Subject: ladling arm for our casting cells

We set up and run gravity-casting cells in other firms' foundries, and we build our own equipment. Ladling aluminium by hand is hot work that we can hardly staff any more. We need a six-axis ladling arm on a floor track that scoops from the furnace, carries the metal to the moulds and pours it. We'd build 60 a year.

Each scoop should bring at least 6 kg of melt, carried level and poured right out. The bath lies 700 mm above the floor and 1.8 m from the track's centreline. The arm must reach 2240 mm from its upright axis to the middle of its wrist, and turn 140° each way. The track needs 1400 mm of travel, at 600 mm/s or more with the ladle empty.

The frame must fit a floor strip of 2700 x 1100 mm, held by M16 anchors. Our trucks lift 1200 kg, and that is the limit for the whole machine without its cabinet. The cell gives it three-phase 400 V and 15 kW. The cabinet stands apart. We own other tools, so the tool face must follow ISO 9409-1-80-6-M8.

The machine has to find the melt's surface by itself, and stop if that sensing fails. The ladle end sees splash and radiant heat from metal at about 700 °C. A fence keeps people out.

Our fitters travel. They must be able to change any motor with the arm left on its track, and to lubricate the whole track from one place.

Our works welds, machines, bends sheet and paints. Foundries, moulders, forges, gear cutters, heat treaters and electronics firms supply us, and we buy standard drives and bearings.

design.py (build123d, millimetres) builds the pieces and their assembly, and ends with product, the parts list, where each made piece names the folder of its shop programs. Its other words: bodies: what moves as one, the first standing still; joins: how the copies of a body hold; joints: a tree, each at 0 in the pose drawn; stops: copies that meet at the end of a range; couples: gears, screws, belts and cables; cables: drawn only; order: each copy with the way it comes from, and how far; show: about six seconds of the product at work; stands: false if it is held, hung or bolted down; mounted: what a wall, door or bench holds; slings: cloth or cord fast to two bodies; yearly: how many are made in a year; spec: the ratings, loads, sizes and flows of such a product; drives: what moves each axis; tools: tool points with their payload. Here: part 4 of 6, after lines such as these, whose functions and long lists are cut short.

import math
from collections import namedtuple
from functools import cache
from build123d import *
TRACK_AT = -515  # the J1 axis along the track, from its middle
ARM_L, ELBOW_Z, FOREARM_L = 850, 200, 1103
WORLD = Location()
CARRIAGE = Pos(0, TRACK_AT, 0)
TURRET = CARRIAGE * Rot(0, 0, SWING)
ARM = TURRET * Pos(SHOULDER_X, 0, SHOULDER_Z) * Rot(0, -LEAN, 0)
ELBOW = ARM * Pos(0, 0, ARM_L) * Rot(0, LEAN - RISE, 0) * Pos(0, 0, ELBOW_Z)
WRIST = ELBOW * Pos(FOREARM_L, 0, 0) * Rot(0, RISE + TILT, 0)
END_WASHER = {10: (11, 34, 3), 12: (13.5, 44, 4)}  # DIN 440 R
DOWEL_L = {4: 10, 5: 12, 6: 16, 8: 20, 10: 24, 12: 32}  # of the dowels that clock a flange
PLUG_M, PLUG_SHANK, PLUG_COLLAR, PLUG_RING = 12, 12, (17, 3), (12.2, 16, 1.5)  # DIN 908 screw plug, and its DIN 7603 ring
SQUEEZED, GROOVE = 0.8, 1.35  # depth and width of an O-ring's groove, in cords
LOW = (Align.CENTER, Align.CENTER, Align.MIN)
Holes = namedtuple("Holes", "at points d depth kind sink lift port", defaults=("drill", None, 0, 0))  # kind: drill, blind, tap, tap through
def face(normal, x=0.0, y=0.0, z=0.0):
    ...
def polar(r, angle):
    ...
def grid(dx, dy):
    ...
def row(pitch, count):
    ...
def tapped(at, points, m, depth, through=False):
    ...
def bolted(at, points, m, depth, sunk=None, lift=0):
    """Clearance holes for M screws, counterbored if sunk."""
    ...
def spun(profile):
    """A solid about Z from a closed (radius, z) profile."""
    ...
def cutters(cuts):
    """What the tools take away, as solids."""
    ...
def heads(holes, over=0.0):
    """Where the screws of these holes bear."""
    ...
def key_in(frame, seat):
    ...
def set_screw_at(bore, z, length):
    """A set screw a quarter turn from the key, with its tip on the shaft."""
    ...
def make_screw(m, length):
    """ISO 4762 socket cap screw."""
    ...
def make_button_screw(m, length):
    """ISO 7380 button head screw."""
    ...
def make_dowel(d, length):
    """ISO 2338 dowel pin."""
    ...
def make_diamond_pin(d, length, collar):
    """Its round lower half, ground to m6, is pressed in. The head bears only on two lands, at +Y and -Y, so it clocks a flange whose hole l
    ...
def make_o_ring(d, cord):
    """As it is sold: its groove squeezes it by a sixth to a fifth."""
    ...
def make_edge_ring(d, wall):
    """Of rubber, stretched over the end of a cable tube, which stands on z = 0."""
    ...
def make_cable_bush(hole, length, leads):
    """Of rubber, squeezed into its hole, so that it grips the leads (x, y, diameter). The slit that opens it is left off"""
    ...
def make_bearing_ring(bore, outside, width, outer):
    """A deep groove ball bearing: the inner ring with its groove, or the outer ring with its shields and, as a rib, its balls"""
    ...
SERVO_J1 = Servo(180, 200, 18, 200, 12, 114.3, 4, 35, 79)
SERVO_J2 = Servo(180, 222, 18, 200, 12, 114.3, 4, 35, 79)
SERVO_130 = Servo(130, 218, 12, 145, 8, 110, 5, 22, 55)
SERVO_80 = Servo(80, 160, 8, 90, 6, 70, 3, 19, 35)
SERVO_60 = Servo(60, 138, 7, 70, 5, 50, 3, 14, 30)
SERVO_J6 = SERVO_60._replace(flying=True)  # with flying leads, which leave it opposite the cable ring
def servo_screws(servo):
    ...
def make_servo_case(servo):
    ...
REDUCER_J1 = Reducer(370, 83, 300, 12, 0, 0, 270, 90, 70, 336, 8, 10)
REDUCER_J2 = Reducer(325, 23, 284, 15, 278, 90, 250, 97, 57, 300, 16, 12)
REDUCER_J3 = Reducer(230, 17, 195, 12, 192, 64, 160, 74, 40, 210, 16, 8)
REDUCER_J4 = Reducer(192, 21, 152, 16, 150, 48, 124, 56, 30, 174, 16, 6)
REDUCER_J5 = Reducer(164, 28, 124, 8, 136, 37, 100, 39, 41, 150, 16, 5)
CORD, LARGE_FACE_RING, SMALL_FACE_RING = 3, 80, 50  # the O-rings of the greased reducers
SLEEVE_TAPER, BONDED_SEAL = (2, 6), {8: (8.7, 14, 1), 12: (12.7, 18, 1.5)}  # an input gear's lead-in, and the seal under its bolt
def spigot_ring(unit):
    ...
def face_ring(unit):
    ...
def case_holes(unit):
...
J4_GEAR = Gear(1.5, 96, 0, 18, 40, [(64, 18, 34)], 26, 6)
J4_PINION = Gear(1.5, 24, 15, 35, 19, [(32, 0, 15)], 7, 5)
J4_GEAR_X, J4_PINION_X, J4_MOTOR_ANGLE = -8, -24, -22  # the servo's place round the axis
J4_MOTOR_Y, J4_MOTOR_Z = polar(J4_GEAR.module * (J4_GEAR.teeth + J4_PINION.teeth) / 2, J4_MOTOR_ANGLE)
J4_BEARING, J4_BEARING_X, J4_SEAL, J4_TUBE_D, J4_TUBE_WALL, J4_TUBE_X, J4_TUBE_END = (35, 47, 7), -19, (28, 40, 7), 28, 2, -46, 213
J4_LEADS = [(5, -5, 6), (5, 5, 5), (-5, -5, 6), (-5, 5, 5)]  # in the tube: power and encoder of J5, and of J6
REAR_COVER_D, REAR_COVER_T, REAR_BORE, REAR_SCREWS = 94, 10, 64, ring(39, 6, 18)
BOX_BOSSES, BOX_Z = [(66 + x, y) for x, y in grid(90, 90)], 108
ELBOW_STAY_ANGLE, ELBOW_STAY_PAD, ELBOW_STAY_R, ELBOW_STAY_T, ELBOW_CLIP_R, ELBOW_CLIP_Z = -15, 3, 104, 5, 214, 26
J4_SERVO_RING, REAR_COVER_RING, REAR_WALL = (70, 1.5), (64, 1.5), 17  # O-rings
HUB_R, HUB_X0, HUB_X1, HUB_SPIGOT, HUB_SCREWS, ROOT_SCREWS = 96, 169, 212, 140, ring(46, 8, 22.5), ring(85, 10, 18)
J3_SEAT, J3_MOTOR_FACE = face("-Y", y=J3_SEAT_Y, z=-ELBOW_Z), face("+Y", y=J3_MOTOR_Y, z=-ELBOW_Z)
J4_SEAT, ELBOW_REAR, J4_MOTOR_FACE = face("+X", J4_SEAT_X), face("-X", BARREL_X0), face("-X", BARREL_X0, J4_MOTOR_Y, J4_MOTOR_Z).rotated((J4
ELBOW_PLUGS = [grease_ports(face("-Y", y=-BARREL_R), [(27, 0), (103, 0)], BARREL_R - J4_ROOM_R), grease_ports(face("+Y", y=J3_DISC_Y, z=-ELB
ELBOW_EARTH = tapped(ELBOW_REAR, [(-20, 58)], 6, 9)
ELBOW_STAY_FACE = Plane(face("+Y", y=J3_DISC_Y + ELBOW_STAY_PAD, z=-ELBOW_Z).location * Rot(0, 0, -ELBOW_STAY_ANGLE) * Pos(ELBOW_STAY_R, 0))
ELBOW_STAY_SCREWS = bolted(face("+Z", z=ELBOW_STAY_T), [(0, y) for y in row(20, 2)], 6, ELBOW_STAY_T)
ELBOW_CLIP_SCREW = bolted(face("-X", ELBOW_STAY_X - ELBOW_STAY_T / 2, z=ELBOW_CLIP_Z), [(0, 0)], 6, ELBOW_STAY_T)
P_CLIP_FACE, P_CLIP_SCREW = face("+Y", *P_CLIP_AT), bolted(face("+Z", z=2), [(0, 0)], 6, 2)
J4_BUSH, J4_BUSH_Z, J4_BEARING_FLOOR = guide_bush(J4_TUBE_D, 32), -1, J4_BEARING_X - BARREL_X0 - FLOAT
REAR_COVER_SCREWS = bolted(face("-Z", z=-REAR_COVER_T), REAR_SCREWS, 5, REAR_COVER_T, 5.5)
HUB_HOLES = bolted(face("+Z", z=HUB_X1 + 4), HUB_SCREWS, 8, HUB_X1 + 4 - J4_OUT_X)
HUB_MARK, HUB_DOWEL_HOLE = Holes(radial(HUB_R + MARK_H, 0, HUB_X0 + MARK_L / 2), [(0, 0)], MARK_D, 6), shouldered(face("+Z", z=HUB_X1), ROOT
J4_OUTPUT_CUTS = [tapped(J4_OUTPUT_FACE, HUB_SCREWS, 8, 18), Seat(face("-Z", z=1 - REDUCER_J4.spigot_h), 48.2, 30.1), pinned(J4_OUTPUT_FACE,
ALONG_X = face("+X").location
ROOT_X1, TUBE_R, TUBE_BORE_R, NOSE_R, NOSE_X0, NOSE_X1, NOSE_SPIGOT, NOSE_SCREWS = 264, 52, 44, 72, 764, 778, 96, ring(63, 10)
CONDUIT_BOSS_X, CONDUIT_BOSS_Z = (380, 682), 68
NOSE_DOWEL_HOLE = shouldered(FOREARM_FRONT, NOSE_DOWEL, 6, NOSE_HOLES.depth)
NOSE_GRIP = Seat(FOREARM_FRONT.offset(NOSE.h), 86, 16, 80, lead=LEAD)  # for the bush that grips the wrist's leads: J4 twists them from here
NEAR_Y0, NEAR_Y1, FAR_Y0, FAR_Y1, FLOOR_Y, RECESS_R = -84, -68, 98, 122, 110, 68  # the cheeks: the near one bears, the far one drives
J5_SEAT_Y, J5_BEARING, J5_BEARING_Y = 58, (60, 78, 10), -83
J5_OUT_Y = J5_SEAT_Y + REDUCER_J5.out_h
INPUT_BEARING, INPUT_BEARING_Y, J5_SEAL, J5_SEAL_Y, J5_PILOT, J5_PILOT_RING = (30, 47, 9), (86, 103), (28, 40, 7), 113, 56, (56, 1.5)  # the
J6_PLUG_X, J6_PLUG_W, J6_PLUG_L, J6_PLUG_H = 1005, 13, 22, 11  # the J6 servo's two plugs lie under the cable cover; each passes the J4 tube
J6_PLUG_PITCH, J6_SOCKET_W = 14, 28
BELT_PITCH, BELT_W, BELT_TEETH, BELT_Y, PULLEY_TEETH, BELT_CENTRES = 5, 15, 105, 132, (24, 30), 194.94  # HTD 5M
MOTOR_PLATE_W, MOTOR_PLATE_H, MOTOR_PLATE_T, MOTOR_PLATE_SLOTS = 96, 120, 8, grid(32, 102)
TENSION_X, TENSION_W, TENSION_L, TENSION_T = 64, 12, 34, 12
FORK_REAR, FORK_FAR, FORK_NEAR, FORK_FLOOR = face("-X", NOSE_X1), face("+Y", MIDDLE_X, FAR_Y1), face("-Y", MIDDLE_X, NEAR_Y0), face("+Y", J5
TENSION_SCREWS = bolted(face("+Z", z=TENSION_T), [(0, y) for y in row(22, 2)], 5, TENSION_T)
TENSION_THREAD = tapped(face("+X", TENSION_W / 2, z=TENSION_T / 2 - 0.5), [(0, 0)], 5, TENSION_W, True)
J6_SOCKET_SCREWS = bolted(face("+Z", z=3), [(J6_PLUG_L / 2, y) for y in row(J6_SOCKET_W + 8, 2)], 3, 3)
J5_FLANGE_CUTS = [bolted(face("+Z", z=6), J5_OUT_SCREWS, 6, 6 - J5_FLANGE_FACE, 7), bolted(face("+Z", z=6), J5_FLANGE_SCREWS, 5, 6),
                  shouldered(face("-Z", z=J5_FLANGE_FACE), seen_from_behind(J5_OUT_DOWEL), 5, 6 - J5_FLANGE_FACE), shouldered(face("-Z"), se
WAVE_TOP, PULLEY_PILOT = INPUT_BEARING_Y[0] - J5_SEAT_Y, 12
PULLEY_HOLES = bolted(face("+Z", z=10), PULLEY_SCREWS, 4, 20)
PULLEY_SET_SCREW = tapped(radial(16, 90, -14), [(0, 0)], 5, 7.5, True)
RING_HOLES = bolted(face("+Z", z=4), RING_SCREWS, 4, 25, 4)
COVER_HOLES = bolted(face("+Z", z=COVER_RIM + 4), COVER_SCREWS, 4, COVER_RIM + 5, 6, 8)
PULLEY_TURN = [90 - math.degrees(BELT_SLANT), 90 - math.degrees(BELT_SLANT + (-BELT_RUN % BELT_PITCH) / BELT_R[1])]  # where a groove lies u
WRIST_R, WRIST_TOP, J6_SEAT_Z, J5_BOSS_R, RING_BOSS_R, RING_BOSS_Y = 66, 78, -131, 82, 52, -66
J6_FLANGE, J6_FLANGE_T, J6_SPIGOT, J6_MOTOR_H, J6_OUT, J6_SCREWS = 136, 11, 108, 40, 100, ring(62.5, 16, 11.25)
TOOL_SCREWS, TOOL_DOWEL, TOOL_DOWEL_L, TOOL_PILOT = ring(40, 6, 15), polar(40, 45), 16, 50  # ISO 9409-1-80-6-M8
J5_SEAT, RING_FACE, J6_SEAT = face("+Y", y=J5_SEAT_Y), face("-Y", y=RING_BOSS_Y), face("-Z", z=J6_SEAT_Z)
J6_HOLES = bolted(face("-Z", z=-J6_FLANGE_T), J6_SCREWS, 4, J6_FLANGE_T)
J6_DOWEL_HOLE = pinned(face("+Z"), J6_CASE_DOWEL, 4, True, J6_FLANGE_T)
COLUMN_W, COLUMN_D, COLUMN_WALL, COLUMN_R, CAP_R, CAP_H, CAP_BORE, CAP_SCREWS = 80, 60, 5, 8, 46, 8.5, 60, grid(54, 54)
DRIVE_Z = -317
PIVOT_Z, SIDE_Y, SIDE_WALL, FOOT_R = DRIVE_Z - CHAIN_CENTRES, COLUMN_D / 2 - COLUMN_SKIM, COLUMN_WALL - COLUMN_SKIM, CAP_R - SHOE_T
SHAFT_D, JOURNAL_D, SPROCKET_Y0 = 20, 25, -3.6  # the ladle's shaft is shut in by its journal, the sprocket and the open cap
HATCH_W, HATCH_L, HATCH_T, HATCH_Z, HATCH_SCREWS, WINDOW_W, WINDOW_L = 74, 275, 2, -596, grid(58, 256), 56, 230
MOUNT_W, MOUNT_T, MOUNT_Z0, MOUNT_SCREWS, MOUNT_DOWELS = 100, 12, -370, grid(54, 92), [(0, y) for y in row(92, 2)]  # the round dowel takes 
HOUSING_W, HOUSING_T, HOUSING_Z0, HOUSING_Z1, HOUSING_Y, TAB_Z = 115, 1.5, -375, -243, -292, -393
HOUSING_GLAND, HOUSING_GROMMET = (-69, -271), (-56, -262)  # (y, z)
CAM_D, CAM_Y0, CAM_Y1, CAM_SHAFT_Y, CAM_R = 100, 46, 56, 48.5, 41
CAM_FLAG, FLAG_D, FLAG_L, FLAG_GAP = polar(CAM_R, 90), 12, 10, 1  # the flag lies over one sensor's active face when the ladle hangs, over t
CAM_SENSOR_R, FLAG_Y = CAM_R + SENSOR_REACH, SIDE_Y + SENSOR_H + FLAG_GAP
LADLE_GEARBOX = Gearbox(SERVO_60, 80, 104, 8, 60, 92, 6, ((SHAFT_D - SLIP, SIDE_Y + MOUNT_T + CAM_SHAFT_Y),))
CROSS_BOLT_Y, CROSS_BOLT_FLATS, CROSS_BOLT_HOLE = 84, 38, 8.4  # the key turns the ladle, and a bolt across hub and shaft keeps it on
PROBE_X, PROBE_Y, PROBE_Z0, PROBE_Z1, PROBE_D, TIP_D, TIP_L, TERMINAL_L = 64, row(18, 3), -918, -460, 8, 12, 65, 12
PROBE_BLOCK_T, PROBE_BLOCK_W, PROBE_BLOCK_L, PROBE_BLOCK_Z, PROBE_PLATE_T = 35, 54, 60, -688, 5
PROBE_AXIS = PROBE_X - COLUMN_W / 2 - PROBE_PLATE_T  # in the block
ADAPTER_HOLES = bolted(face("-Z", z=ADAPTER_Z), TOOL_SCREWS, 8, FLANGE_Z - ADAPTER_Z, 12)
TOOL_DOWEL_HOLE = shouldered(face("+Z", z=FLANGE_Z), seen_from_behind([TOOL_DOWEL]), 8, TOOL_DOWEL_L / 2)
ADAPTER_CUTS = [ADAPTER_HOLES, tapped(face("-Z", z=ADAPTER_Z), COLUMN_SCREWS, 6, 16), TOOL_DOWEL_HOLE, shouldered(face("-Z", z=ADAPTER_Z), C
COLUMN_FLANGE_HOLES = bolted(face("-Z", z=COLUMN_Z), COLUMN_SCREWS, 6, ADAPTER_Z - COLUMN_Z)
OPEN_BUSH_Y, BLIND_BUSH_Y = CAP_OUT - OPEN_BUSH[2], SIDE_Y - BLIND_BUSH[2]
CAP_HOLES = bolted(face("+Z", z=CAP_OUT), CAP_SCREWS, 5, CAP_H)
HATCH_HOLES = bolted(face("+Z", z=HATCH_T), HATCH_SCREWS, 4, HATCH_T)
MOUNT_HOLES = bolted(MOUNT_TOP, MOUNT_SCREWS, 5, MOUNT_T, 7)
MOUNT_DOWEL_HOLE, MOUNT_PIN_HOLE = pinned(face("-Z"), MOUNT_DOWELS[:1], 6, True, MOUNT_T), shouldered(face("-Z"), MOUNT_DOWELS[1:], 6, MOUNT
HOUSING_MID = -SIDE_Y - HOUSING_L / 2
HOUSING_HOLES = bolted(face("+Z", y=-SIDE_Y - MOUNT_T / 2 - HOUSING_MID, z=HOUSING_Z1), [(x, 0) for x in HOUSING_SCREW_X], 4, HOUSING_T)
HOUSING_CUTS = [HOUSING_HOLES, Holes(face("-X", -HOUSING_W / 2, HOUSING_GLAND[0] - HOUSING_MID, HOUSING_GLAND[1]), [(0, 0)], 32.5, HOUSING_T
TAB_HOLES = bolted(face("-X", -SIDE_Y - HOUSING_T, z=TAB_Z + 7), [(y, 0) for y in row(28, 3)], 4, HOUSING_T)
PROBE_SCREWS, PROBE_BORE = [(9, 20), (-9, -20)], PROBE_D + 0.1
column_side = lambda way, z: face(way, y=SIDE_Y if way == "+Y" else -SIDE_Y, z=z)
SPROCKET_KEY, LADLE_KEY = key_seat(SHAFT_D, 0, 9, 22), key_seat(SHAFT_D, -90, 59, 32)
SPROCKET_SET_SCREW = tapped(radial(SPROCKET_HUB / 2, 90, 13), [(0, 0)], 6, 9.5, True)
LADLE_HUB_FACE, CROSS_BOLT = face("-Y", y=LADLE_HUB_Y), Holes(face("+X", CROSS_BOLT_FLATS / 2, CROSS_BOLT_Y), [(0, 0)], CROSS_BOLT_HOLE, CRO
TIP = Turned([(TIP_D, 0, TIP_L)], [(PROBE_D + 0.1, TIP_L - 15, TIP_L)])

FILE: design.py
# ================================================================ junction box and conduit
BOX_X, BOX_W, BOX_L, BOX_H, LID_H, BOX_WALL, BOX_GLAND_Z = 68, 135, 180, 113, 22, 3, 76
BOARD_W, BOARD_L, BOARD_T, BOARD_Z, BOARD_HOLES = 76, 100, 1.6, 16, grid(66, 56)
BOX_HOLES = bolted(face("+Z", z=BOX_WALL), [(x - BOX_X, y) for x, y in BOX_BOSSES], 6, BOX_WALL)
LID_HOLES = bolted(face("+Z", z=LID_H), grid(BOX_W - 20, BOX_L - 20), 4, LID_H, 10)
BOX_CUTS = [BOX_HOLES, tapped(face("+Z", z=BOX_H), LID_HOLES.points, 4, 12), tapped(face("+Z", z=BOARD_Z), BOARD_HOLES, 3, 8),
            *(Holes(face(way, x, z=BOX_GLAND_Z), [(0, 0)], 32.5, BOX_WALL) for way, x in (("+X", BOX_W / 2), ("-X", -BOX_W / 2)))]
CONDUIT_D, CLIP_Y, CLIP_Z, CLIP_H = 28, -33, 3, 30
CLIP_HOLE = bolted(face("+Z", z=CLIP_H), [(0, 0)], 6, CLIP_H)
TIE_AT, TIE_SPAN, TIE_BAND = (8, -182, 838), 35, (7.6, 1.8)  # the tie binds the conduit to the harness, at the top of the upper arm


def box_shell(height, floor_z):
    with BuildPart() as shell:
        with BuildSketch():
            RectangleRounded(BOX_W, BOX_L, 6)
        extrude(amount=height)
        with BuildSketch(Plane.XY.offset(floor_z)):
            Rectangle(BOX_W - 2 * BOX_WALL, BOX_L - 2 * BOX_WALL)
            with GridLocations(BOX_W - 10, BOX_L - 10, 2, 2):
                RectangleRounded(24, 24, 7, mode=Mode.SUBTRACT)
        extrude(amount=height - BOX_WALL, mode=Mode.SUBTRACT)
    return shell.part


def make_junction_box():
    with BuildPart() as box:
        add(box_shell(BOX_H, BOX_WALL))
        with Locations(BOARD_HOLES):
            Cylinder(3.5, BOARD_Z, align=LOW)
        add(cutters(BOX_CUTS), mode=Mode.SUBTRACT)
    return box.part


def make_junction_box_lid():
    with BuildPart() as lid:
        add(box_shell(LID_H, 0))
        fillet(lid.edges().group_by(Axis.Z)[-1], 3)
        add(cutters([LID_HOLES]), mode=Mode.SUBTRACT)
    return lid.part


def make_probe_board():
    with BuildPart() as board:
        with BuildSketch():
            Rectangle(BOARD_W, BOARD_L)
            with Locations(BOARD_HOLES):
                Circle(1.6, mode=Mode.SUBTRACT)
        extrude(amount=BOARD_T)
    return board.part


@cache
def make_conduit_fitting():
    with BuildPart() as fitting:
        with BuildSketch():
            RegularPolygon(20, 6, major_radius=False)
        extrude(amount=6)
        add(spun([(0, -11), (16, -11), (16, 6), (19.5, 6), (19.5, 22), (17, 26), (0, 26)]))
        Cylinder(CONDUIT_D / 2 + 0.2, 52, mode=Mode.SUBTRACT)
    return fitting.part


@cache
def make_fitting_nut():
    with BuildPart() as nut:
        with BuildSketch():
            RegularPolygon(20, 6, major_radius=False)
            Circle(16, mode=Mode.SUBTRACT)
        extrude(amount=5)
    return nut.part


@cache
def make_conduit_clip():
    with BuildPart() as clip:
        with BuildSketch(Plane.YZ.offset(-8)):
            with Locations((CLIP_Y, CLIP_Z)):
                Circle(CONDUIT_D / 2 + 3.5)
            Polygon((9, 0), (9, CLIP_H), (-12, CLIP_H), (CLIP_Y + 6, CLIP_Z + 16), (CLIP_Y + 6, 0), align=None)
            with Locations((CLIP_Y, CLIP_Z)):
                Circle(CONDUIT_D / 2 + 0.3, mode=Mode.SUBTRACT)
        extrude(amount=16, dir=(1, 0, 0))
        add(cutters([CLIP_HOLE]), mode=Mode.SUBTRACT)
    return clip.part


def make_cable_tie():
    """Round the conduit and the harness, which stands on the origin and is squeezed a little."""
    width, thick = TIE_BAND
    with BuildPart() as tie:
        with BuildSketch():
            for grow, mode in ((thick, Mode.ADD), (0, Mode.SUBTRACT)):
                harness, conduit = HARNESS_D / 2 + grow - 1, CONDUIT_D / 2 + grow
                slant = math.degrees(math.asin((harness - conduit) / TIE_SPAN))
                upper = [Vector(*polar(harness, 90 + slant)), Vector(-TIE_SPAN, 0) + Vector(*polar(conduit, 90 + slant))]
                lower = [Vector(p.X, -p.Y) for p in upper]
                with BuildLine():
                    Line(*upper)
                    ThreePointArc(upper[1], (-TIE_SPAN - conduit, 0), lower[1])
                    Line(*lower)
                    ThreePointArc(lower[0], (harness, 0), upper[0])
                make_face(mode=mode)
        extrude(amount=width / 2, both=True)
    return tie.part


def make_grommet():
    with BuildPart() as grommet:
        add(spun([(7.5, 2), (13, 2), (13, 0), (10, 0), (10, -HOUSING_T), (11.2, -HOUSING_T), (10.2, -HOUSING_T - 2), (7.5, -HOUSING_T - 2)]))
    return grommet.part


# ================================================================ where the copies stand
def lift(z):
    return Pos(0, 0, z)


def spin(angle):
    return Rot(0, 0, angle)


def both_sides(places):
    return [side * at for side in (spin(0), spin(180)) for at in places]


def screws(frames, *holes):
    return [frame * at for frame in (frames if isinstance(frames, list) else [frames]) for h in holes for at in heads(h)]


def plugs(frame, *ports):
    """Each stands on its ring."""
    return [at * lift(PLUG_RING[2]) for at in screws(frame, *ports)]


def servo_bolts(frame, servo):
    return [frame * Pos(*p, servo.flange) for p in servo_screws(servo)]


def gear_screw(frame, gear, length):
    return [frame * set_screw_at(gear.bore, gear.set_z, length)]


def dowels(frame, holes, length=None):
    """Each stands half in the hole that grips it, and its X points away from the middle of the flange."""
    return [frame * at * Rot(0, 0, math.degrees(math.atan2(y, x))) * lift(-(length or DOWEL_L[round(holes.d)]) / 2) for at, (x, y) in zip(heads(holes._replace(sink=None)), holes.points)]


def under(frame, depth=0):
    return [frame * Rot(180, 0, 0) * lift(depth)]


def on_spigot(frame, unit):
    return [frame * lift(-unit.spigot_h / 2)]


def on_output(frame, unit):
    return [frame * lift(unit.out_h + (0.5 - SQUEEZED) * CORD)]


def in_pilot(frame, o_ring):
    return [frame * lift((0.5 - SQUEEZED) * o_ring[1])]


RAILS = both_sides([Pos(RAIL_X, 0, PAD_Z)])
ENDS = both_sides([face("-Y", y=-FRAME_L / 2).location])
BUFFERS = both_sides([face("-Y", s * BUFFER_X, FRAME_L / 2, BUFFER_Z).location for s in (-1, 1)])
STRIPS = both_sides([Pos(TRACK_W / 2, 0, 0)])
RACK, DUCT, TRAY = Pos(-RACK_BACK, 0, PAD_Z), Pos(DUCT_X, 0, PAD_Z), lift(FOOT_T + TIE_H)
TRAVEL_SENSORS = [Pos(SENSOR_X, y, PAD_Z + LAND_H) for y in SENSOR_Y]
FEET = both_sides([Pos(TRACK_W / 2, y, 0) for y in FOOT_Y])
FRAME_LUG = screws(FEET[-1], FRAME_EARTH)[0] * spin(180)
DECK = CARRIAGE * lift(DECK_Z - PLATE_T)
DRIVE_PLATE = CARRIAGE * Pos(DRIVE_X, DRIVE_Y, DECK_Z)
TRACK_BOX = DRIVE_PLATE * lift(DRIVE_PLATE_T)
TRACK_MOTOR = TRACK_BOX * lift(TRACK_GEARBOX.height)
PINION_R = RACK_MODULE * TRACK_PINION.teeth / 2
TRACK_SHAFT = TRACK_BOX * spin(180 + math.degrees((TRACK_AT + DRIVE_Y) / PINION_R))
TRACK_PINION_AT = TRACK_SHAFT * lift(PINION_Z - GEARBOX_Z)
OILER, CHAIN_BRACKET = CARRIAGE * Pos(OILER_X, OILER_Y, DECK_Z), CARRIAGE * Pos(0, BRACKET_Y, 0)
EARTH = CARRIAGE * Pos(*EARTH_AT, DECK_Z)
PLUG_PLATE = CARRIAGE * BASE_REAR.location
BASE_STAY = CARRIAGE * face("-Z", PLUG_BOX_X, z=PLUG_Z - HARNESS_DROP).location
BASE_CLIP = BASE_STAY * Pos(*BASE_CLIP_SCREW.points[0]) * spin(90)
SOCKETS = [PLUG_PLATE * Pos(y, 0, PLUG_PLATE_T) for y in PLUG_Y]
J1_CASE, J1_INPUT, J1_MOTOR = TURRET * TURRET_UNDER.location, TURRET * lift(J1_GEAR_Z), TURRET * J1_MOTOR_FACE.location
J1_PINION_AT, J1_OUTPUT = J1_MOTOR * lift(-SERVO_J1.shaft_l), CARRIAGE * TURRET_UNDER.location

J2_OUTPUT, J3_OUTPUT = ARM * face("-Y", y=CHEEK_Y0).location, ARM * face("-Y", y=J3_SEAT_Y, z=ARM_L).location
HARNESS_BUSH = TURRET * face("-Y", HARNESS_HOLE[0], HARNESS_BUSH_Y, HARNESS_HOLE[1]).location
LEAD_BUSH = TURRET * face("+Y", HARNESS_HOLE[0], LEAD_BUSH_Y, HARNESS_HOLE[1]).location
J2_CASE, J2_MOTOR = TURRET * J2_SEAT.location, TURRET * J2_MOTOR_FACE.location
CLAMPS = [ARM * face("-Y", y=y, z=z).location * spin(180 * k) for k, (z, y) in enumerate(CLAMP_AT)]
HARNESS_CLIPS = [at * Pos(0, -CLAMP_REACH) for at in CLAMPS]
STOP = ARM * STOP_FACE.location
TURRET_LUG, ELBOW_LUG = screws(TURRET, TURRET_EARTH)[0], screws(ELBOW, ELBOW_EARTH)[0] * spin(180)
ELBOW_STAY_AT, P_CLIP = ELBOW * ELBOW_STAY_FACE.location, ELBOW * P_CLIP_FACE.location
ELBOW_CLIP = screws(ELBOW_STAY_AT, ELBOW_CLIP_SCREW)[0] * lift(-ELBOW_STAY_T)
J3_CASE, J3_MOTOR = ELBOW * J3_SEAT.location, ELBOW * J3_MOTOR_FACE.location * spin(180)
J4_AXIS, J4_CASE, J4_MOTOR = ELBOW * ALONG_X, ELBOW * J4_SEAT.location, ELBOW * J4_MOTOR_FACE.location * spin(90)
J4_INPUT = J4_AXIS * lift(J4_GEAR_X) * spin(J4_MOTOR_ANGLE + 180 / J4_GEAR.teeth)
J4_PINION_AT = J4_AXIS * Pos(J4_MOTOR_Y, J4_MOTOR_Z, J4_PINION_X) * spin(180 + J4_MOTOR_ANGLE)
REAR = J4_AXIS * lift(BARREL_X0) * spin(180)
BOX = ELBOW * Pos(BOX_X, 0, BOX_Z)
BOX_GLANDS = [BOX * face(way, x, z=BOX_GLAND_Z).location for way, x in (("-X", -BOX_W / 2), ("+X", BOX_W / 2))]
CLIPS = [ELBOW * Pos(x, 0, CONDUIT_BOSS_Z) for x in CONDUIT_BOSS_X]
J5_MOTOR_PLATE = ELBOW * FORK_FLOOR.location
J5_MOTOR = J5_MOTOR_PLATE * Rot(180, 0, 0)
TENSION = J5_MOTOR_PLATE * Pos(TENSION_X, 0, 0)
J5_AXIS = ELBOW * face("+Y", FOREARM_L).location
J5_CASE, J5_INPUT, RING = WRIST * J5_SEAT.location, J5_AXIS * spin(PULLEY_TURN[1]), WRIST * face("-Y", y=J5_BEARING_Y).location
BELT = J5_MOTOR_PLATE * lift(BELT_Y - FLOOR_Y)
J6_PLUG = ELBOW * face("-Y", J6_PLUG_X, NEAR_Y0).location
COVERS = [ELBOW * FORK_NEAR.location, ELBOW * FORK_FAR.location]
J6_CASE = WRIST * lift(J6_SEAT_Z)
J6_MOTOR = J6_CASE * lift(J6_MOTOR_H) * spin(90)
LADLE_DRIVE, PIVOT = WRIST * face("+Y", z=DRIVE_Z).location, WRIST * face("+Y", z=PIVOT_Z).location
MOUNT = WRIST * column_side("-Y", DRIVE_Z).location
LADLE_BOX = MOUNT * lift(MOUNT_T)
LADLE_MOTOR = LADLE_BOX * lift(LADLE_GEARBOX.height) * spin(-90)  # its plugs look up, where the housing has room for the leads' bends
BLIND, LADLE = WRIST * face("-Y", z=PIVOT_Z).location, WRIST * lift(PIVOT_Z)
HATCH, HOUSING_AT, FLOOR_AT = WRIST * column_side("+Y", HATCH_Z).location, WRIST * Pos(0, HOUSING_MID, 0), WRIST * spin(90)
HOUSING_GLAND_AT, HOUSING_SIDE = HOUSING_AT * HOUSING_CUTS[1].at.location, WRIST * face("+X", HOUSING_W / 2 - HOUSING_T).location
GROMMET = HOUSING_SIDE * Pos(*HOUSING_GROMMET, HOUSING_T)
LADLE_SENSORS = [LADLE_DRIVE * at for at in both_sides([Pos(0, CAM_SENSOR_R, SIDE_Y)])]
PROBE_PLATE = WRIST * face("+X", COLUMN_W / 2, z=PROBE_BLOCK_Z).location
PROBE_BLOCK = PROBE_PLATE * lift(PROBE_PLATE_T)
PROBES = [WRIST * Pos(PROBE_X, y, PROBE_Z0) for y in PROBE_Y]

PLACES = {
    "frame": {
        "Foot": FEET, "Frame earth lug": [FRAME_LUG], "Frame earth screw": [FRAME_LUG * lift(LUG_T)],
        "Beam": both_sides([Pos(BEAM_X, 0, FOOT_T + BEAM_H / 2)]),
        "Rail pad": both_sides([Pos(BEAM_X, 0, PAD_Z - PAD_T / 2)]),
        "Cross tie": [Pos(0, y, FOOT_T + TIE_H / 2) * spin(180 * (y > 0)) for y in TIE_Y],
        "Beam cap": both_sides([face("-Y", BEAM_X, y, FOOT_T + BEAM_H / 2).location for y in (CAP_T - FRAME_L / 2, FRAME_L / 2)]),
        "Gusset": both_sides([face("-Y", TRACK_W / 2, y + side + GUSSET_T / 2, FOOT_T).location for y in FOOT_Y for side in row(FOOT_W - 2 * GUSSET_T, 2)]),
        "Chain trough": [Pos(0, TROUGH_Y, 0)],
        "Tray": [TRAY], "Tray screw": screws(TRAY, TRAY_SCREWS),
        "Rail": RAILS, "Rail screw": screws(RAILS, RAIL_SCREWS),
        "Rack": [RACK], "Rack screw": screws(RACK, RACK_SCREWS),
        "Wiring duct": [DUCT], "Duct screw": screws(DUCT, DUCT_SCREWS),
        "Travel sensor": TRAVEL_SENSORS, "Travel sensor screw": screws(TRAVEL_SENSORS, SENSOR_SCREW),
        "End plate": ENDS, "End plate screw": screws(ENDS, END_SCREWS), "Tie screw": screws(ENDS, TIE_SCREW), "Sensor lead bush": [ENDS[0] * Pos(*END_CABLE_HOLE)],
        "Buffer": BUFFERS, "Buffer screw": screws(BUFFERS, BUFFER_SCREWS),
        "Cover strip": STRIPS, "Strip screw": screws(STRIPS, STRIP_SCREWS),
        "Drag chain": [WORLD], "Trough screw": heads(CHAIN_END_SCREWS[0]),
        "Trough strain relief": [CHAIN_ENDS[0].location], "Trough relief screw": screws(CHAIN_ENDS[0].location, RELIEF_SCREWS)},
    "carriage": {
        "Guide block": [CARRIAGE * Pos(s * RAIL_X, y, PAD_Z) for s in (-1, 1) for y in BLOCK_Y],
        "Carriage plate": [DECK], "Block screw": screws(DECK, BLOCK_SCREWS),
        "Drive plate": [DRIVE_PLATE], "Drive plate screw": [DRIVE_PLATE * Pos(*p, DRIVE_PLATE_T) for p in DRIVE_SLOTS],
        "Track gearbox case": [TRACK_BOX], "Track gearbox screw": screws(DRIVE_PLATE, gearbox_holes(TRACK_GEARBOX, DRIVE_PLATE_T)),
        "Bearing carrier": [DRIVE_PLATE], "Carrier screw": screws(DRIVE_PLATE, CARRIER_HOLES), "Pinion bearing outer ring": [DRIVE_PLATE * lift(CARRIER_FOOT)],
        "Track servo case": [TRACK_MOTOR], "Track servo screw": servo_bolts(TRACK_MOTOR, SERVO_130),
        "Oil distributor": [OILER], "Distributor screw": screws(OILER, OILER_SCREWS),
        "Earth lug": [EARTH], "Earth screw": [EARTH * lift(LUG_T)],
        "Chain bracket": [CHAIN_BRACKET], "Bracket screw": screws(CHAIN_BRACKET, BRACKET_SCREWS), "Drag chain screw": heads(CHAIN_END_SCREWS[1]),
        "Bracket strain relief": [CHAIN_ENDS[1].location], "Bracket relief screw": screws(CHAIN_ENDS[1].location, RELIEF_SCREWS),
        "Base": [CARRIAGE], "Base bolt": screws(CARRIAGE, BASE_BOLT_HOLES), "Base dowel": dowels(DECK, BASE_DOWEL_HOLE), "Base diamond pin": dowels(DECK, BASE_PIN_HOLE),
        "Connector plate": [PLUG_PLATE], "Connector plate screw": screws(PLUG_PLATE, PLUG_PLATE_SCREWS),
        "Base stay": [BASE_STAY], "Base clip": [BASE_CLIP], "Base clip screw": screws(BASE_STAY, BASE_CLIP_SCREW),
        "Power socket": SOCKETS[:1], "Power plug": [SOCKETS[0] * lift(28)], "Signal socket": SOCKETS[1:], "Signal plug": [SOCKETS[1] * lift(28)], "Socket screw": screws(SOCKETS, PLUG_SCREWS),
        "J1 reducer output": [J1_OUTPUT], "J1 output screw": screws(CARRIAGE, J1_OUT_HOLES), "J1 output dowel": dowels(J1_OUTPUT, J1_OUTPUT_CUTS[-1]),
        "J1 cable tube": [CARRIAGE * lift(J1_TUBE_Z)], "Base harness bush": [CARRIAGE * lift(BASE_ROOF)], "J1 edge ring": [CARRIAGE * face("-Z", z=J1_TUBE_TOP).location], "J1 output O-ring": on_output(J1_CASE, REDUCER_J1)},
    "track pinion": {
        "Track gearbox output": [TRACK_SHAFT], "Pinion bearing inner ring": [DRIVE_PLATE * lift(CARRIER_FOOT)], "Pinion key": key_in(TRACK_SHAFT, TRACK_SHAFT_CUTS[0]),
        "Track pinion": [TRACK_PINION_AT], "Track pinion set screw": gear_screw(TRACK_PINION_AT, TRACK_PINION, 8),
        "Track pinion washer": under(TRACK_PINION_AT), "Track pinion end screw": under(TRACK_PINION_AT, END_WASHER[10][2])},
    "track rotor": {"Track servo rotor": [TRACK_MOTOR], "Track gearbox input": [TRACK_MOTOR]},
    "turret": {
        "Turret": [TURRET], "Turret grease plug": plugs(TURRET, *GREASE_PLUGS), "Turret vent plug": screws(TURRET, VENT_PLUGS), "J2 grease plug": plugs(TURRET, J2_PLUGS),
        "Turret plug ring": screws(TURRET, *GREASE_PLUGS, J2_PLUGS),
        "J1 reducer case": [J1_CASE], "J1 case screw": screws(J1_CASE, case_holes(REDUCER_J1)), "J1 case dowel": dowels(J1_CASE, case_dowel_hole(REDUCER_J1)),
        "J1 bearing outer ring": [TURRET * lift(J1_BEARING_Z)], "J1 seal": [TURRET * lift(J1_SEAL_Z)], "J1 guide bush": [TURRET * lift(J1_BUSH_Z)], "Turret harness bush": [HARNESS_BUSH], "Turret lead bush": [LEAD_BUSH],
        "J1 servo case": [J1_MOTOR], "J1 servo screw": servo_bolts(J1_MOTOR, SERVO_J1),
        "J2 reducer case": [J2_CASE], "J2 case screw": screws(J2_CASE, case_holes(REDUCER_J2)), "J2 case dowel": dowels(J2_CASE, case_dowel_hole(REDUCER_J2)), "J2 seal": [J2_MOTOR * lift(-PILOT_DEPTH - J2_SEAL_DEPTH)],
        "J2 servo case": [J2_MOTOR], "J2 servo screw": servo_bolts(J2_MOTOR, SERVO_J2),
        "J1 case O-ring": on_spigot(J1_CASE, REDUCER_J1), "J2 case O-ring": on_spigot(J2_CASE, REDUCER_J2), "J1 servo O-ring": in_pilot(J1_MOTOR, J1_SERVO_RING),
        "Turret earth lug": [TURRET_LUG], "Turret earth screw": [TURRET_LUG * lift(LUG_T)]},
    "J1 gear": {
        "J1 reducer input": [J1_INPUT], "J1 centre gear": [J1_INPUT], "J1 gear set screw": gear_screw(J1_INPUT, J1_GEAR, 12), "J1 bearing inner ring": [TURRET * lift(J1_BEARING_Z)]},
    "J1 rotor": {
        "J1 servo rotor": [J1_MOTOR], "J1 pinion": [J1_PINION_AT], "J1 pinion set screw": gear_screw(J1_PINION_AT, J1_PINION, 8),
        "J1 pinion washer": under(J1_PINION_AT), "J1 pinion end screw": under(J1_PINION_AT, END_WASHER[J1_BOLT][2])},
    "J2 rotor": {"J2 servo rotor": [J2_MOTOR], "J2 input gear": [J2_MOTOR], "J2 bolt seal": under(J2_MOTOR, J2_GEAR_L), "J2 gear bolt": under(J2_MOTOR, J2_GEAR_L + BONDED_SEAL[J2_BOLT][2])},
    "upper arm": {
        "Upper arm": [ARM], "J2 reducer output": [J2_OUTPUT], "J2 output dowel": dowels(J2_OUTPUT, J2_OUTPUT_CUTS[-1]),
        "J2 arm screw": screws(ARM, J2_ARM_HOLES[0]), "J2 arm bolt": screws(ARM, J2_ARM_HOLES[1]),
        "J3 reducer output": [J3_OUTPUT], "J3 output dowel": dowels(J3_OUTPUT, J3_OUTPUT_CUTS[-1]), "Cable tie": [ARM * Pos(*TIE_AT)],
        "J3 arm screw": screws(ARM, J3_ARM_HOLES[0]), "J3 arm bolt": screws(ARM, J3_ARM_HOLES[1]),
        "Harness clamp": CLAMPS, "Harness clamp screw": screws(CLAMPS, CLAMP_SCREWS), "Harness clip": HARNESS_CLIPS, "Harness clip screw": screws(CLAMPS, HARNESS_CLIP_SCREW),
        "J2 output O-ring": on_output(J2_CASE, REDUCER_J2), "J3 output O-ring": on_output(J3_CASE, REDUCER_J3),
        "Stop block": [STOP], "Stop block screw": screws(STOP, STOP_SCREWS),
        "Stop pad": [STOP * Pos(0, -STOP_R) * spin(a) * face(way, y=STOP_R, z=STOP_T / 2).location for way, a in zip(("+X", "-X"), row(STOP_ARC, 2))]},
    "elbow": {
        "Elbow": [ELBOW], "Elbow grease plug": plugs(ELBOW, *ELBOW_PLUGS), "Elbow plug ring": screws(ELBOW, *ELBOW_PLUGS),
        "Elbow stay": [ELBOW_STAY_AT], "Elbow stay screw": screws(ELBOW_STAY_AT, ELBOW_STAY_SCREWS), "Elbow clip": [ELBOW_CLIP], "Elbow clip screw": screws(ELBOW_STAY_AT, ELBOW_CLIP_SCREW),
        "P-clip": [P_CLIP], "P-clip screw": screws(P_CLIP, P_CLIP_SCREW),
        "J3 reducer case": [J3_CASE], "J3 case screw": screws(J3_CASE, case_holes(REDUCER_J3)), "J3 case dowel": dowels(J3_CASE, case_dowel_hole(REDUCER_J3)), "J3 seal": [J3_MOTOR * lift(-PILOT_DEPTH - J3_SEAL_DEPTH)],
        "J3 servo case": [J3_MOTOR], "J3 servo screw": servo_bolts(J3_MOTOR, SERVO_130),
        "J4 reducer case": [J4_CASE], "J4 case screw": screws(J4_CASE, case_holes(REDUCER_J4)), "J4 case dowel": dowels(J4_CASE, case_dowel_hole(REDUCER_J4)),
        "J4 rear cover": [REAR], "Rear cover screw": screws(REAR, REAR_COVER_SCREWS), "J4 bearing outer ring": [J4_AXIS * lift(J4_BEARING_X)],
        "J4 seal": under(REAR, REAR_COVER_T - J4_SEAL[2]), "J4 guide bush": [REAR * lift(J4_BUSH_Z)],  # the seal's open side faces the grease
        "J4 servo case": [J4_MOTOR], "J4 servo screw": servo_bolts(J4_MOTOR, SERVO_80),
        "J3 case O-ring": on_spigot(J3_CASE, REDUCER_J3), "J4 case O-ring": on_spigot(J4_CASE, REDUCER_J4), "J4 servo O-ring": in_pilot(J4_MOTOR, J4_SERVO_RING),
        "Rear cover O-ring": in_pilot(ELBOW * ELBOW_REAR.location, REAR_COVER_RING), "Elbow earth lug": [ELBOW_LUG], "Elbow earth screw": [ELBOW_LUG * lift(LUG_T)],
        "Junction box": [BOX], "Junction box screw": screws(BOX, BOX_HOLES), "Junction box lid": [BOX * lift(BOX_H)], "Lid screw": screws(BOX * lift(BOX_H), LID_HOLES),
        "Probe board": [BOX * lift(BOARD_Z)], "Board screw": [BOX * Pos(*p, BOARD_Z + BOARD_T) for p in BOARD_HOLES],
        "Box conduit fitting": BOX_GLANDS, "Box fitting nut": [at * lift(-BOX_WALL - 5) for at in BOX_GLANDS]},
    "J3 rotor": {"J3 servo rotor": [J3_MOTOR], "J3 input gear": [J3_MOTOR], "J3 bolt seal": under(J3_MOTOR, J3_GEAR_L), "J3 gear bolt": under(J3_MOTOR, J3_GEAR_L + BONDED_SEAL[J3_BOLT][2])},
    "J4 gear": {
        "J4 reducer input": [J4_INPUT], "J4 centre gear": [J4_INPUT], "J4 gear set screw": gear_screw(J4_INPUT, J4_GEAR, 10), "J4 bearing inner ring": [J4_AXIS * lift(J4_BEARING_X)]},
    "J4 rotor": {
        "J4 servo rotor": [J4_PINION_AT * lift(BARREL_X0 - J4_PINION_X) * Rot(180, 0, 0)], "J4 pinion": [J4_PINION_AT], "J4 pinion set screw": gear_screw(J4_PINION_AT, J4_PINION, 6)},

    "forearm": {
        "J4 reducer output": [J4_CASE], "J4 hub": [J4_AXIS], "Hub screw": screws(J4_AXIS, HUB_HOLES), "J4 cable tube": [J4_AXIS * lift(J4_TUBE_X)], "J4 edge ring": [J4_AXIS * lift(J4_TUBE_X)],
        "Wrist lead bush": [ELBOW * NOSE_GRIP.at.location * lift(-NOSE_GRIP.depth)],
        "J4 output O-ring": on_output(J4_CASE, REDUCER_J4), "J4 output dowel": dowels(J4_CASE, J4_OUTPUT_CUTS[-1]), "Forearm dowel": dowels(J4_AXIS, HUB_DOWEL_HOLE), "Fork dowel": dowels(ELBOW, NOSE_DOWEL_HOLE),
        "Forearm": [ELBOW], "Forearm screw": [ELBOW * face("+X", ROOT_X1).location * Pos(*p) for p in ROOT_SCREWS], "Conduit clip": CLIPS, "Clip screw": screws(CLIPS, CLIP_HOLE),
        "Fork": [ELBOW], "Fork screw": [ELBOW * face("-X", NOSE_X0).location * Pos(*p) for p in NOSE_SCREWS],
        "J5 reducer output": [J5_AXIS * lift(J5_SEAT_Y)], "J5 output flange": [J5_AXIS * lift(FLOOR_Y)],
        "J5 output screw": screws(J5_AXIS * lift(FLOOR_Y), J5_FLANGE_CUTS[0]), "J5 flange screw": screws(J5_AXIS * lift(FLOOR_Y), J5_FLANGE_CUTS[1]),
        "J5 output dowel": dowels(J5_AXIS * lift(FLOOR_Y), J5_FLANGE_CUTS[2]), "J5 flange dowel": dowels(J5_AXIS * lift(FLOOR_Y), J5_FLANGE_CUTS[3]),
        "J5 output O-ring": in_pilot(J5_AXIS * lift(J5_OUT_Y), J5_PILOT_RING), "J5 seal": [J5_AXIS * lift(J5_SEAL_Y)],
        "J5 bearing outer ring": [J5_AXIS * lift(J5_BEARING_Y)], "Pulley bearing outer ring": [J5_AXIS * lift(y) for y in INPUT_BEARING_Y],
        "J6 socket": [J6_PLUG], "J6 plug": [J6_PLUG * Pos(0, -J6_PLUG_PITCH / 2)], "J6 encoder plug": [J6_PLUG * Pos(0, J6_PLUG_PITCH / 2)], "J6 socket screw": screws(J6_PLUG, J6_SOCKET_SCREWS),
        "J5 servo case": [J5_MOTOR], "J5 servo screw": servo_bolts(J5_MOTOR, SERVO_80),
        "J5 motor plate": [J5_MOTOR_PLATE], "Motor plate screw": [J5_MOTOR_PLATE * Pos(*p, MOTOR_PLATE_T) for p in MOTOR_PLATE_SLOTS],
        "Tension block": [TENSION], "Tension block screw": screws(TENSION, TENSION_SCREWS),
        "Tension screw": [TENSION * TENSION_THREAD.at.location * lift(MOTOR_PLATE_W / 2 + 25 - TENSION_X - TENSION_W / 2)],
        "Timing belt": [BELT], "Cable cover": COVERS[:1], "Belt cover": COVERS[1:], "Cable cover screw": screws(COVERS[0], COVER_HOLES), "Belt cover screw": screws(COVERS[1], COVER_HOLES)},
    "J5 rotor": {
        "J5 servo rotor": [J5_MOTOR_PLATE * spin(PULLEY_TURN[0]) * Rot(180, 0, 0)], "Motor pulley": [BELT * spin(PULLEY_TURN[0])],
        "Pulley set screw": [BELT * spin(PULLEY_TURN[0]) * set_screw_at(SERVO_80.shaft, PULLEY_SET_SCREW.at.origin.Z, 6)]},
    "J5 input": {
        "J5 wave generator": [J5_INPUT * lift(J5_SEAT_Y)], "J5 input hub": [J5_INPUT * lift(J5_SEAT_Y + WAVE_TOP)], "Pulley bearing inner ring": [J5_AXIS * lift(y) for y in INPUT_BEARING_Y],
        "Wrist pulley": [J5_INPUT * lift(BELT_Y)], "Pulley screw": screws(J5_INPUT * lift(BELT_Y), PULLEY_HOLES)},
    "wrist": {
        "Wrist body": [WRIST], "J5 reducer case": [J5_CASE], "J5 case screw": screws(J5_CASE, case_holes(REDUCER_J5)), "J5 case dowel": dowels(J5_CASE, case_dowel_hole(REDUCER_J5)),
        "J5 cable ring": [RING], "Cable ring screw": screws(RING, RING_HOLES), "J5 bearing inner ring": [J5_AXIS * lift(J5_BEARING_Y)],
        "J6 reducer case": [J6_CASE], "J6 case screw": screws(J6_CASE, J6_HOLES), "J6 case dowel": dowels(J6_CASE, J6_DOWEL_HOLE),
        "J6 servo case": [J6_MOTOR], "J6 servo screw": servo_bolts(J6_MOTOR, SERVO_J6)},
    "J6 rotor": {"J6 servo rotor": [J6_MOTOR], "J6 wave generator": [J6_MOTOR]},
    "tool": {
        "J6 reducer output": [J6_CASE], "Tool dowel": dowels(WRIST, TOOL_DOWEL_HOLE, TOOL_DOWEL_L), "Tool adapter": [WRIST], "Adapter screw": screws(WRIST, ADAPTER_HOLES),
        "Column flange": [WRIST], "Column screw": screws(WRIST, COLUMN_FLANGE_HOLES), "Column dowel": dowels(WRIST, ADAPTER_CUTS[-1]), "Column": [WRIST], "Column shoe": [WRIST * lift(PIVOT_Z)],
        "Drive cap": [LADLE_DRIVE], "Drive cap bush": [LADLE_DRIVE * lift(OPEN_BUSH_Y)], "Open cap": [PIVOT], "Open cap bush": [PIVOT * lift(OPEN_BUSH_Y)], "Open cap screw": screws([LADLE_DRIVE, PIVOT], CAP_HOLES),
        "Blind cap": [BLIND], "Blind cap screw": screws(BLIND, CAP_HOLES), "Blind cap bush": [BLIND * lift(BLIND_BUSH_Y)],
        "Gearbox mount": [MOUNT], "Mount screw": screws(MOUNT, MOUNT_HOLES), "Mount dowel": dowels(MOUNT, MOUNT_DOWEL_HOLE), "Mount diamond pin": dowels(MOUNT, MOUNT_PIN_HOLE),
        "Ladle gearbox case": [LADLE_BOX], "Ladle gearbox screw": screws(MOUNT, gearbox_holes(LADLE_GEARBOX, MOUNT_T)),
        "Ladle servo case": [LADLE_MOTOR], "Ladle servo screw": servo_bolts(LADLE_MOTOR, SERVO_60),
        "Roller chain": [LADLE_DRIVE * spin(90)],
        "Chain hatch": [HATCH], "Hatch screw": screws(HATCH, HATCH_HOLES),
        "Motor housing": [HOUSING_AT], "Housing side": [HOUSING_SIDE], "Housing floor": [FLOOR_AT], "Housing top screw": screws(HOUSING_AT, HOUSING_HOLES), "Housing tab screw": screws(FLOOR_AT, TAB_HOLES),
        "Tool conduit fitting": [HOUSING_GLAND_AT], "Tool fitting nut": [HOUSING_GLAND_AT * lift(-HOUSING_T - 5)], "Grommet": [GROMMET],
        "Ladle sensor": LADLE_SENSORS, "Ladle sensor screw": screws(LADLE_SENSORS, SENSOR_SCREW),
        "Probe plate": [PROBE_PLATE], "Probe block": [PROBE_BLOCK], "Probe barrel": [PROBE_BLOCK * Pos(y, 0) for y in PROBE_Y],
        "Probe spacer": [PROBE_BLOCK * Pos(*p) for p in PROBE_SCREWS], "Probe block screw": [PROBE_BLOCK * Pos(*p, PROBE_BLOCK_T) for p in PROBE_SCREWS],
        "Probe tip": PROBES, "Probe rod": [at * lift(TIP.inside[0][1]) for at in PROBES], "Probe terminal": [at * lift(PROBE_Z1 - PROBE_Z0) for at in PROBES],
        "Probe clamp screw": [PROBE_BLOCK * Pos(y, 0, PROBE_AXIS + PROBE_D / 2 + 16) for y in PROBE_Y]},
    "ladle rotor": {"Ladle servo rotor": [LADLE_MOTOR], "Ladle gearbox input": [LADLE_MOTOR]},
    "ladle drive": {
        "Ladle gearbox output": [LADLE_BOX * spin(180)], "Upper sprocket": [LADLE_DRIVE * spin(180)], "Upper sprocket set screw": [LADLE_DRIVE * spin(180) * set_screw_at(SHAFT_D, SPROCKET_SET_SCREW.at.origin.Z, 8)],
        "Cam disc": [LADLE_DRIVE], "Cam screw": [LADLE_DRIVE * lift(CAM_Y1)], "Cam flag": [LADLE_DRIVE * Pos(*CAM_FLAG, FLAG_Y)]},
    "ladle": {
        "Ladle shaft": [PIVOT], "Sprocket key": key_in(PIVOT, SPROCKET_KEY), "Ladle key": key_in(PIVOT, LADLE_KEY),
        "Lower sprocket": [PIVOT], "Lower sprocket set screw": [PIVOT * set_screw_at(SHAFT_D, SPROCKET_SET_SCREW.at.origin.Z, 8)],
        "Ladle": [LADLE], "Cross bolt": screws(LADLE, CROSS_BOLT), "Cross bolt nut": under(screws(LADLE, CROSS_BOLT)[0], CROSS_BOLT_FLATS)}}
AT = {name: places for body in PLACES.values() for name, places in body.items()}

CAP_SCREW = {  # ISO 4762, class 12.9: thread and length. On the track and the arm every screw is set with threadlocker, every taper plug with sealant; what comes near the melt is locked by its form
    "Rail screw": (8, 30), "Rack screw": (6, 30), "Travel sensor screw": (4, 16), "End plate screw": (10, 16), "Tie screw": (6, 16), "Buffer screw": (6, 20), "Block screw": (8, 25), "Drive plate screw": (10, 35),
    "Track gearbox screw": (8, 16), "Track servo screw": (8, 25), "Distributor screw": (5, 30), "Earth screw": (6, 10), "Bracket screw": (8, 16), "Base bolt": (20, 45), "Connector plate screw": (5, 12), "Socket screw": (4, 8),
    "J1 output screw": (12, 45), "J1 case screw": (10, 100), "J1 servo screw": (12, 35), "J2 case screw": (12, 50), "J2 servo screw": (12, 35), "J2 arm screw": (12, 50), "J2 arm bolt": (16, 55),
    "J3 arm screw": (8, 35), "J3 arm bolt": (12, 40), "Harness clamp screw": (6, 20), "Stop block screw": (8, 35), "J3 case screw": (8, 35), "J3 servo screw": (8, 25), "J4 case screw": (6, 35),
    "Rear cover screw": (5, 14), "J4 servo screw": (6, 18), "Junction box screw": (6, 14), "Lid screw": (4, 20), "Board screw": (3, 8), "Hub screw": (8, 35), "Forearm screw": (8, 65), "Clip screw": (6, 40),
    "Fork screw": (6, 25), "J5 output screw": (6, 25), "J5 flange screw": (5, 16), "J5 servo screw": (6, 16), "Motor plate screw": (6, 20), "Tension block screw": (5, 25), "J6 socket screw": (3, 10),
    "Cable cover screw": (4, 14), "Belt cover screw": (4, 14), "Pulley screw": (4, 65), "J5 case screw": (5, 40), "Cable ring screw": (4, 30), "J6 case screw": (4, 20), "J6 servo screw": (5, 16),
    "Adapter screw": (8, 30), "Column screw": (6, 25), "Mount screw": (5, 10), "Ladle gearbox screw": (6, 12), "Ladle servo screw": (5, 16), "Ladle sensor screw": (4, 12),
    "Probe clamp screw": (5, 16), "Cam screw": (8, 20), "Frame earth screw": (6, 10), "Turret earth screw": (6, 10), "Elbow earth screw": (6, 8),
    "Carrier screw": (8, 25), "Track pinion end screw": (10, 20), "J1 pinion end screw": (J1_BOLT, 25), "J2 gear bolt": (J2_BOLT, 60), "J3 gear bolt": (J3_BOLT, 45),
    "Elbow stay screw": (6, 16), "Trough relief screw": (5, 50), "Bracket relief screw": (5, 50)}
BUTTON_SCREW = {  # ISO 7380
    "Tray screw": (5, 8), "Duct screw": (6, 12), "Strip screw": (5, 10), "Trough screw": (5, 12), "Drag chain screw": (5, 12), "Hatch screw": (4, 8),
    "Housing top screw": (4, 10), "Housing tab screw": (4, 8), "Harness clip screw": (6, 16), "Base clip screw": (6, 16), "Elbow clip screw": (6, 12), "P-clip screw": (6, 16)}
FLANGE_SCREW = {"Open cap screw": (5, 14), "Blind cap screw": (5, 14), "Probe block screw": (4, 45)}  # ISO 7380-2
HEX_BOLT = {"Tension screw": (5, 25), "Cross bolt": (8, 50)}
SET_SCREW = {  # ISO 4026
    "Track pinion set screw": (6, 8), "J1 gear set screw": (8, 12), "J1 pinion set screw": (8, 8),
    "J4 gear set screw": (6, 10), "J4 pinion set screw": (5, 6), "Pulley set screw": (5, 6), "Upper sprocket set screw": (6, 8), "Lower sprocket set screw": (6, 8)}
O_RING = {  # inside diameter and cord
    **{f"J{k} {place} O-ring": size(unit) for k, unit in enumerate((REDUCER_J1, REDUCER_J2, REDUCER_J3, REDUCER_J4), 1) for place, size in (("case", spigot_ring), ("output", face_ring))},
    "J1 servo O-ring": J1_SERVO_RING, "J4 servo O-ring": J4_SERVO_RING, "Rear cover O-ring": REAR_COVER_RING, "J5 output O-ring": J5_PILOT_RING}
CLOCKING = {  # beside a pilot or a round dowel, a diamond pin clocks each flange: its diameter, and the piece that it is pressed into
    "J1 case dowel": (10, "J1 reducer case"), "J2 case dowel": (10, "J2 reducer case"), "J3 case dowel": (8, "J3 reducer case"), "J4 case dowel": (6, "J4 reducer case"), "J5 case dowel": (5, "J5 reducer case"),
    "J6 case dowel": (4, "J6 reducer case"), "J1 output dowel": (10, "J1 reducer output"), "J2 output dowel": (10, "J2 reducer output"), "J3 output dowel": (8, "J3 reducer output"),
    "J4 output dowel": (8, "J4 reducer output"), "J5 output dowel": (5, "J5 output flange"), "J5 flange dowel": (5, "J5 output flange"), "Forearm dowel": (8, "J4 hub"), "Fork dowel": (6, "Forearm"),
    "Tool dowel": (8, "Tool adapter"), "Column dowel": (6, "Tool adapter"), "Base diamond pin": (12, "Carriage plate"), "Mount diamond pin": (6, "Gearbox mount")}
DIAMOND_PIN = {name: (d, TOOL_DOWEL_L if name == "Tool dowel" else DOWEL_L[d], "reducer" not in piece) for name, (d, piece) in CLOCKING.items()}  # a reducer's holes have no room for a collar
DOWEL = {name: DIAMOND_PIN[pin][:2] for name, pin in (("Base dowel", "Base diamond pin"), ("Mount dowel", "Mount diamond pin"))}  # ISO 2338
KEY = {"Pinion key": (TRACK_PINION.bore, PINION_KEY_L), "Sprocket key": (SHAFT_D, SPROCKET_KEY.w), "Ladle key": (SHAFT_D, LADLE_KEY.w)}  # shaft and length
CABLE_BUSH = {  # hole, length and leads
    "Sensor lead bush": (END_CABLE_D, END_T, SENSOR_LEADS), "Turret harness bush": (HARNESS_HOLE[2], HARNESS_BUSH_L, [(0, 0, HARNESS_D)]),
    "Turret lead bush": (HARNESS_HOLE[2], HARNESS_BUSH_L, [(0, 0, SERVO_SLEEVE_D)]), "Wrist lead bush": (NOSE_GRIP.d, NOSE_GRIP.depth, [(2 * y, z, d) for y, z, d in J4_LEADS])}

if __name__ == "__main__":
    assembly = Compound(children=[
        *[at * make_foot() for at in AT["Foot"]],  # Foot
        *[at * make_earth_lug() for at in AT["Frame earth lug"]],  # Frame earth lug
        *[at * make_screw(*CAP_SCREW["Frame earth screw"]) for at in AT["Frame earth screw"]],  # Frame earth screw
        *[at * make_beam() for at in AT["Beam"]],  # Beam
        *[at * make_rail_pad() for at in AT["Rail pad"]],  # Rail pad
        *[at * make_cross_tie() for at in AT["Cross tie"]],  # Cross tie
        *[at * make_beam_cap() for at in AT["Beam cap"]],  # Beam cap
        *[at * make_gusset() for at in AT["Gusset"]],  # Gusset
        *[at * make_chain_trough() for at in AT["Chain trough"]],  # Chain trough
        *[at * make_tray() for at in AT["Tray"]],  # Tray
        *[at * make_button_screw(*BUTTON_SCREW["Tray screw"]) for at in AT["Tray screw"]],  # Tray screw
        *[at * make_rail() for at in AT["Rail"]],  # Rail
        *[at * make_screw(*CAP_SCREW["Rail screw"]) for at in AT["Rail screw"]],  # Rail screw
        *[at * make_rack() for at in AT["Rack"]],  # Rack
        *[at * make_screw(*CAP_SCREW["Rack screw"]) for at in AT["Rack screw"]],  # Rack screw
        *[at * make_wiring_duct() for at in AT["Wiring duct"]],  # Wiring duct
        *[at * make_button_screw(*BUTTON_SCREW["Duct screw"]) for at in AT["Duct screw"]],  # Duct screw
        *[at * make_proximity_sensor(SENSOR_SIDE) for at in AT["Travel sensor"]],  # Travel sensor
        *[at * make_screw(*CAP_SCREW["Travel sensor screw"]) for at in AT["Travel sensor screw"]],  # Travel sensor screw
        *[at * make_end_plate() for at in AT["End plate"]],  # End plate
        *[at * make_screw(*CAP_SCREW["End plate screw"]) for at in AT["End plate screw"]],  # End plate screw
        *[at * make_screw(*CAP_SCREW["Tie screw"]) for at in AT["Tie screw"]],  # Tie screw
        *[at * make_cable_bush(*CABLE_BUSH["Sensor lead bush"]) for at in AT["Sensor lead bush"]],  # Sensor lead bush
        *[at * make_buffer() for at in AT["Buffer"]],  # Buffer
        *[at * make_screw(*CAP_SCREW["Buffer screw"]) for at in AT["Buffer screw"]],  # Buffer screw
        *[at * make_cover_strip() for at in AT["Cover strip"]],  # Cover strip
        *[at * make_button_screw(*BUTTON_SCREW["Strip screw"]) for at in AT["Strip screw"]],  # Strip screw
        *[at * make_drag_chain() for at in AT["Drag chain"]],  # Drag chain
        *[at * make_button_screw(*BUTTON_SCREW["Trough screw"]) for at in AT["Trough screw"]],  # Trough screw
        *[at * make_strain_relief(1) for at in AT["Trough strain relief"]],  # Trough strain relief
        *[at * make_screw(*CAP_SCREW["Trough relief screw"]) for at in AT["Trough relief screw"]],  # Trough relief screw
        *[at * make_guide_block() for at in AT["Guide block"]],  # Guide block
        *[at * make_carriage_plate() for at in AT["Carriage plate"]],  # Carriage plate
        *[at * make_screw(*CAP_SCREW["Block screw"]) for at in AT["Block screw"]],  # Block screw
        *[at * make_drive_plate() for at in AT["Drive plate"]],  # Drive plate
        *[at * make_screw(*CAP_SCREW["Drive plate screw"]) for at in AT["Drive plate screw"]],  # Drive plate screw
        *[at * make_gearbox_case(TRACK_GEARBOX) for at in AT["Track gearbox case"]],  # Track gearbox case
        *[at * make_screw(*CAP_SCREW["Track gearbox screw"]) for at in AT["Track gearbox screw"]],  # Track gearbox screw
        *[at * make_bearing_carrier() for at in AT["Bearing carrier"]],  # Bearing carrier
        *[at * make_screw(*CAP_SCREW["Carrier screw"]) for at in AT["Carrier screw"]],  # Carrier screw
        *[at * make_bearing_ring(*PINION_BEARING, True) for at in AT["Pinion bearing outer ring"]],  # Pinion bearing outer ring
        *[at * make_servo_case(SERVO_130) for at in AT["Track servo case"]],  # Track servo case
        *[at * make_screw(*CAP_SCREW["Track servo screw"]) for at in AT["Track servo screw"]],  # Track servo screw
        *[at * make_oil_distributor() for at in AT["Oil distributor"]],  # Oil distributor
        *[at * make_screw(*CAP_SCREW["Distributor screw"]) for at in AT["Distributor screw"]],  # Distributor screw
        *[at * make_earth_lug() for at in AT["Earth lug"]],  # Earth lug
        *[at * make_screw(*CAP_SCREW["Earth screw"]) for at in AT["Earth screw"]],  # Earth screw
        *[at * make_chain_bracket() for at in AT["Chain bracket"]],  # Chain bracket
        *[at * make_screw(*CAP_SCREW["Bracket screw"]) for at in AT["Bracket screw"]],  # Bracket screw
        *[at * make_button_screw(*BUTTON_SCREW["Drag chain screw"]) for at in AT["Drag chain screw"]],  # Drag chain screw
        *[at * make_strain_relief(-1) for at in AT["Bracket strain relief"]],  # Bracket strain relief
        *[at * make_screw(*CAP_SCREW["Bracket relief screw"]) for at in AT["Bracket relief screw"]],  # Bracket relief screw
        *[at * make_base() for at in AT["Base"]],  # Base
        *[at * make_screw(*CAP_SCREW["Base bolt"]) for at in AT["Base bolt"]],  # Base bolt
        *[at * make_dowel(*DOWEL["Base dowel"]) for at in AT["Base dowel"]],  # Base dowel
        *[at * make_diamond_pin(*DIAMOND_PIN["Base diamond pin"]) for at in AT["Base diamond pin"]],  # Base diamond pin
        *[at * make_connector_plate() for at in AT["Connector plate"]],  # Connector plate
        *[at * make_screw(*CAP_SCREW["Connector plate screw"]) for at in AT["Connector plate screw"]],  # Connector plate screw
        *[at * make_base_stay() for at in AT["Base stay"]],  # Base stay
        *[at * make_harness_clip() for at in AT["Base clip"]],  # Base clip
        *[at * make_button_screw(*BUTTON_SCREW["Base clip screw"]) for at in AT["Base clip screw"]],  # Base clip screw
        *[at * make_socket(1) for at in AT["Power socket"]],  # Power socket
        *[at * make_plug(1) for at in AT["Power plug"]],  # Power plug
        *[at * make_socket(-1) for at in AT["Signal socket"]],  # Signal socket
        *[at * make_plug(-1) for at in AT["Signal plug"]],  # Signal plug
        *[at * make_screw(*CAP_SCREW["Socket screw"]) for at in AT["Socket screw"]],  # Socket screw
        *[at * make_j1_reducer_output() for at in AT["J1 reducer output"]],  # J1 reducer output
        *[at * make_screw(*CAP_SCREW["J1 output screw"]) for at in AT["J1 output screw"]],  # J1 output screw
        *[at * make_diamond_pin(*DIAMOND_PIN["J1 output dowel"]) for at in AT["J1 output dowel"]],  # J1 output dowel
        *[at * make_j1_cable_tube() for at in AT["J1 cable tube"]],  # J1 cable tube
        *[at * make_base_harness_bush() for at in AT["Base harness bush"]],  # Base harness bush
        *[at * make_edge_ring(J1_TUBE_D, J1_TUBE_WALL) for at in AT["J1 edge ring"]],  # J1 edge ring
        *[at * make_o_ring(*O_RING["J1 output O-ring"]) for at in AT["J1 output O-ring"]],  # J1 output O-ring
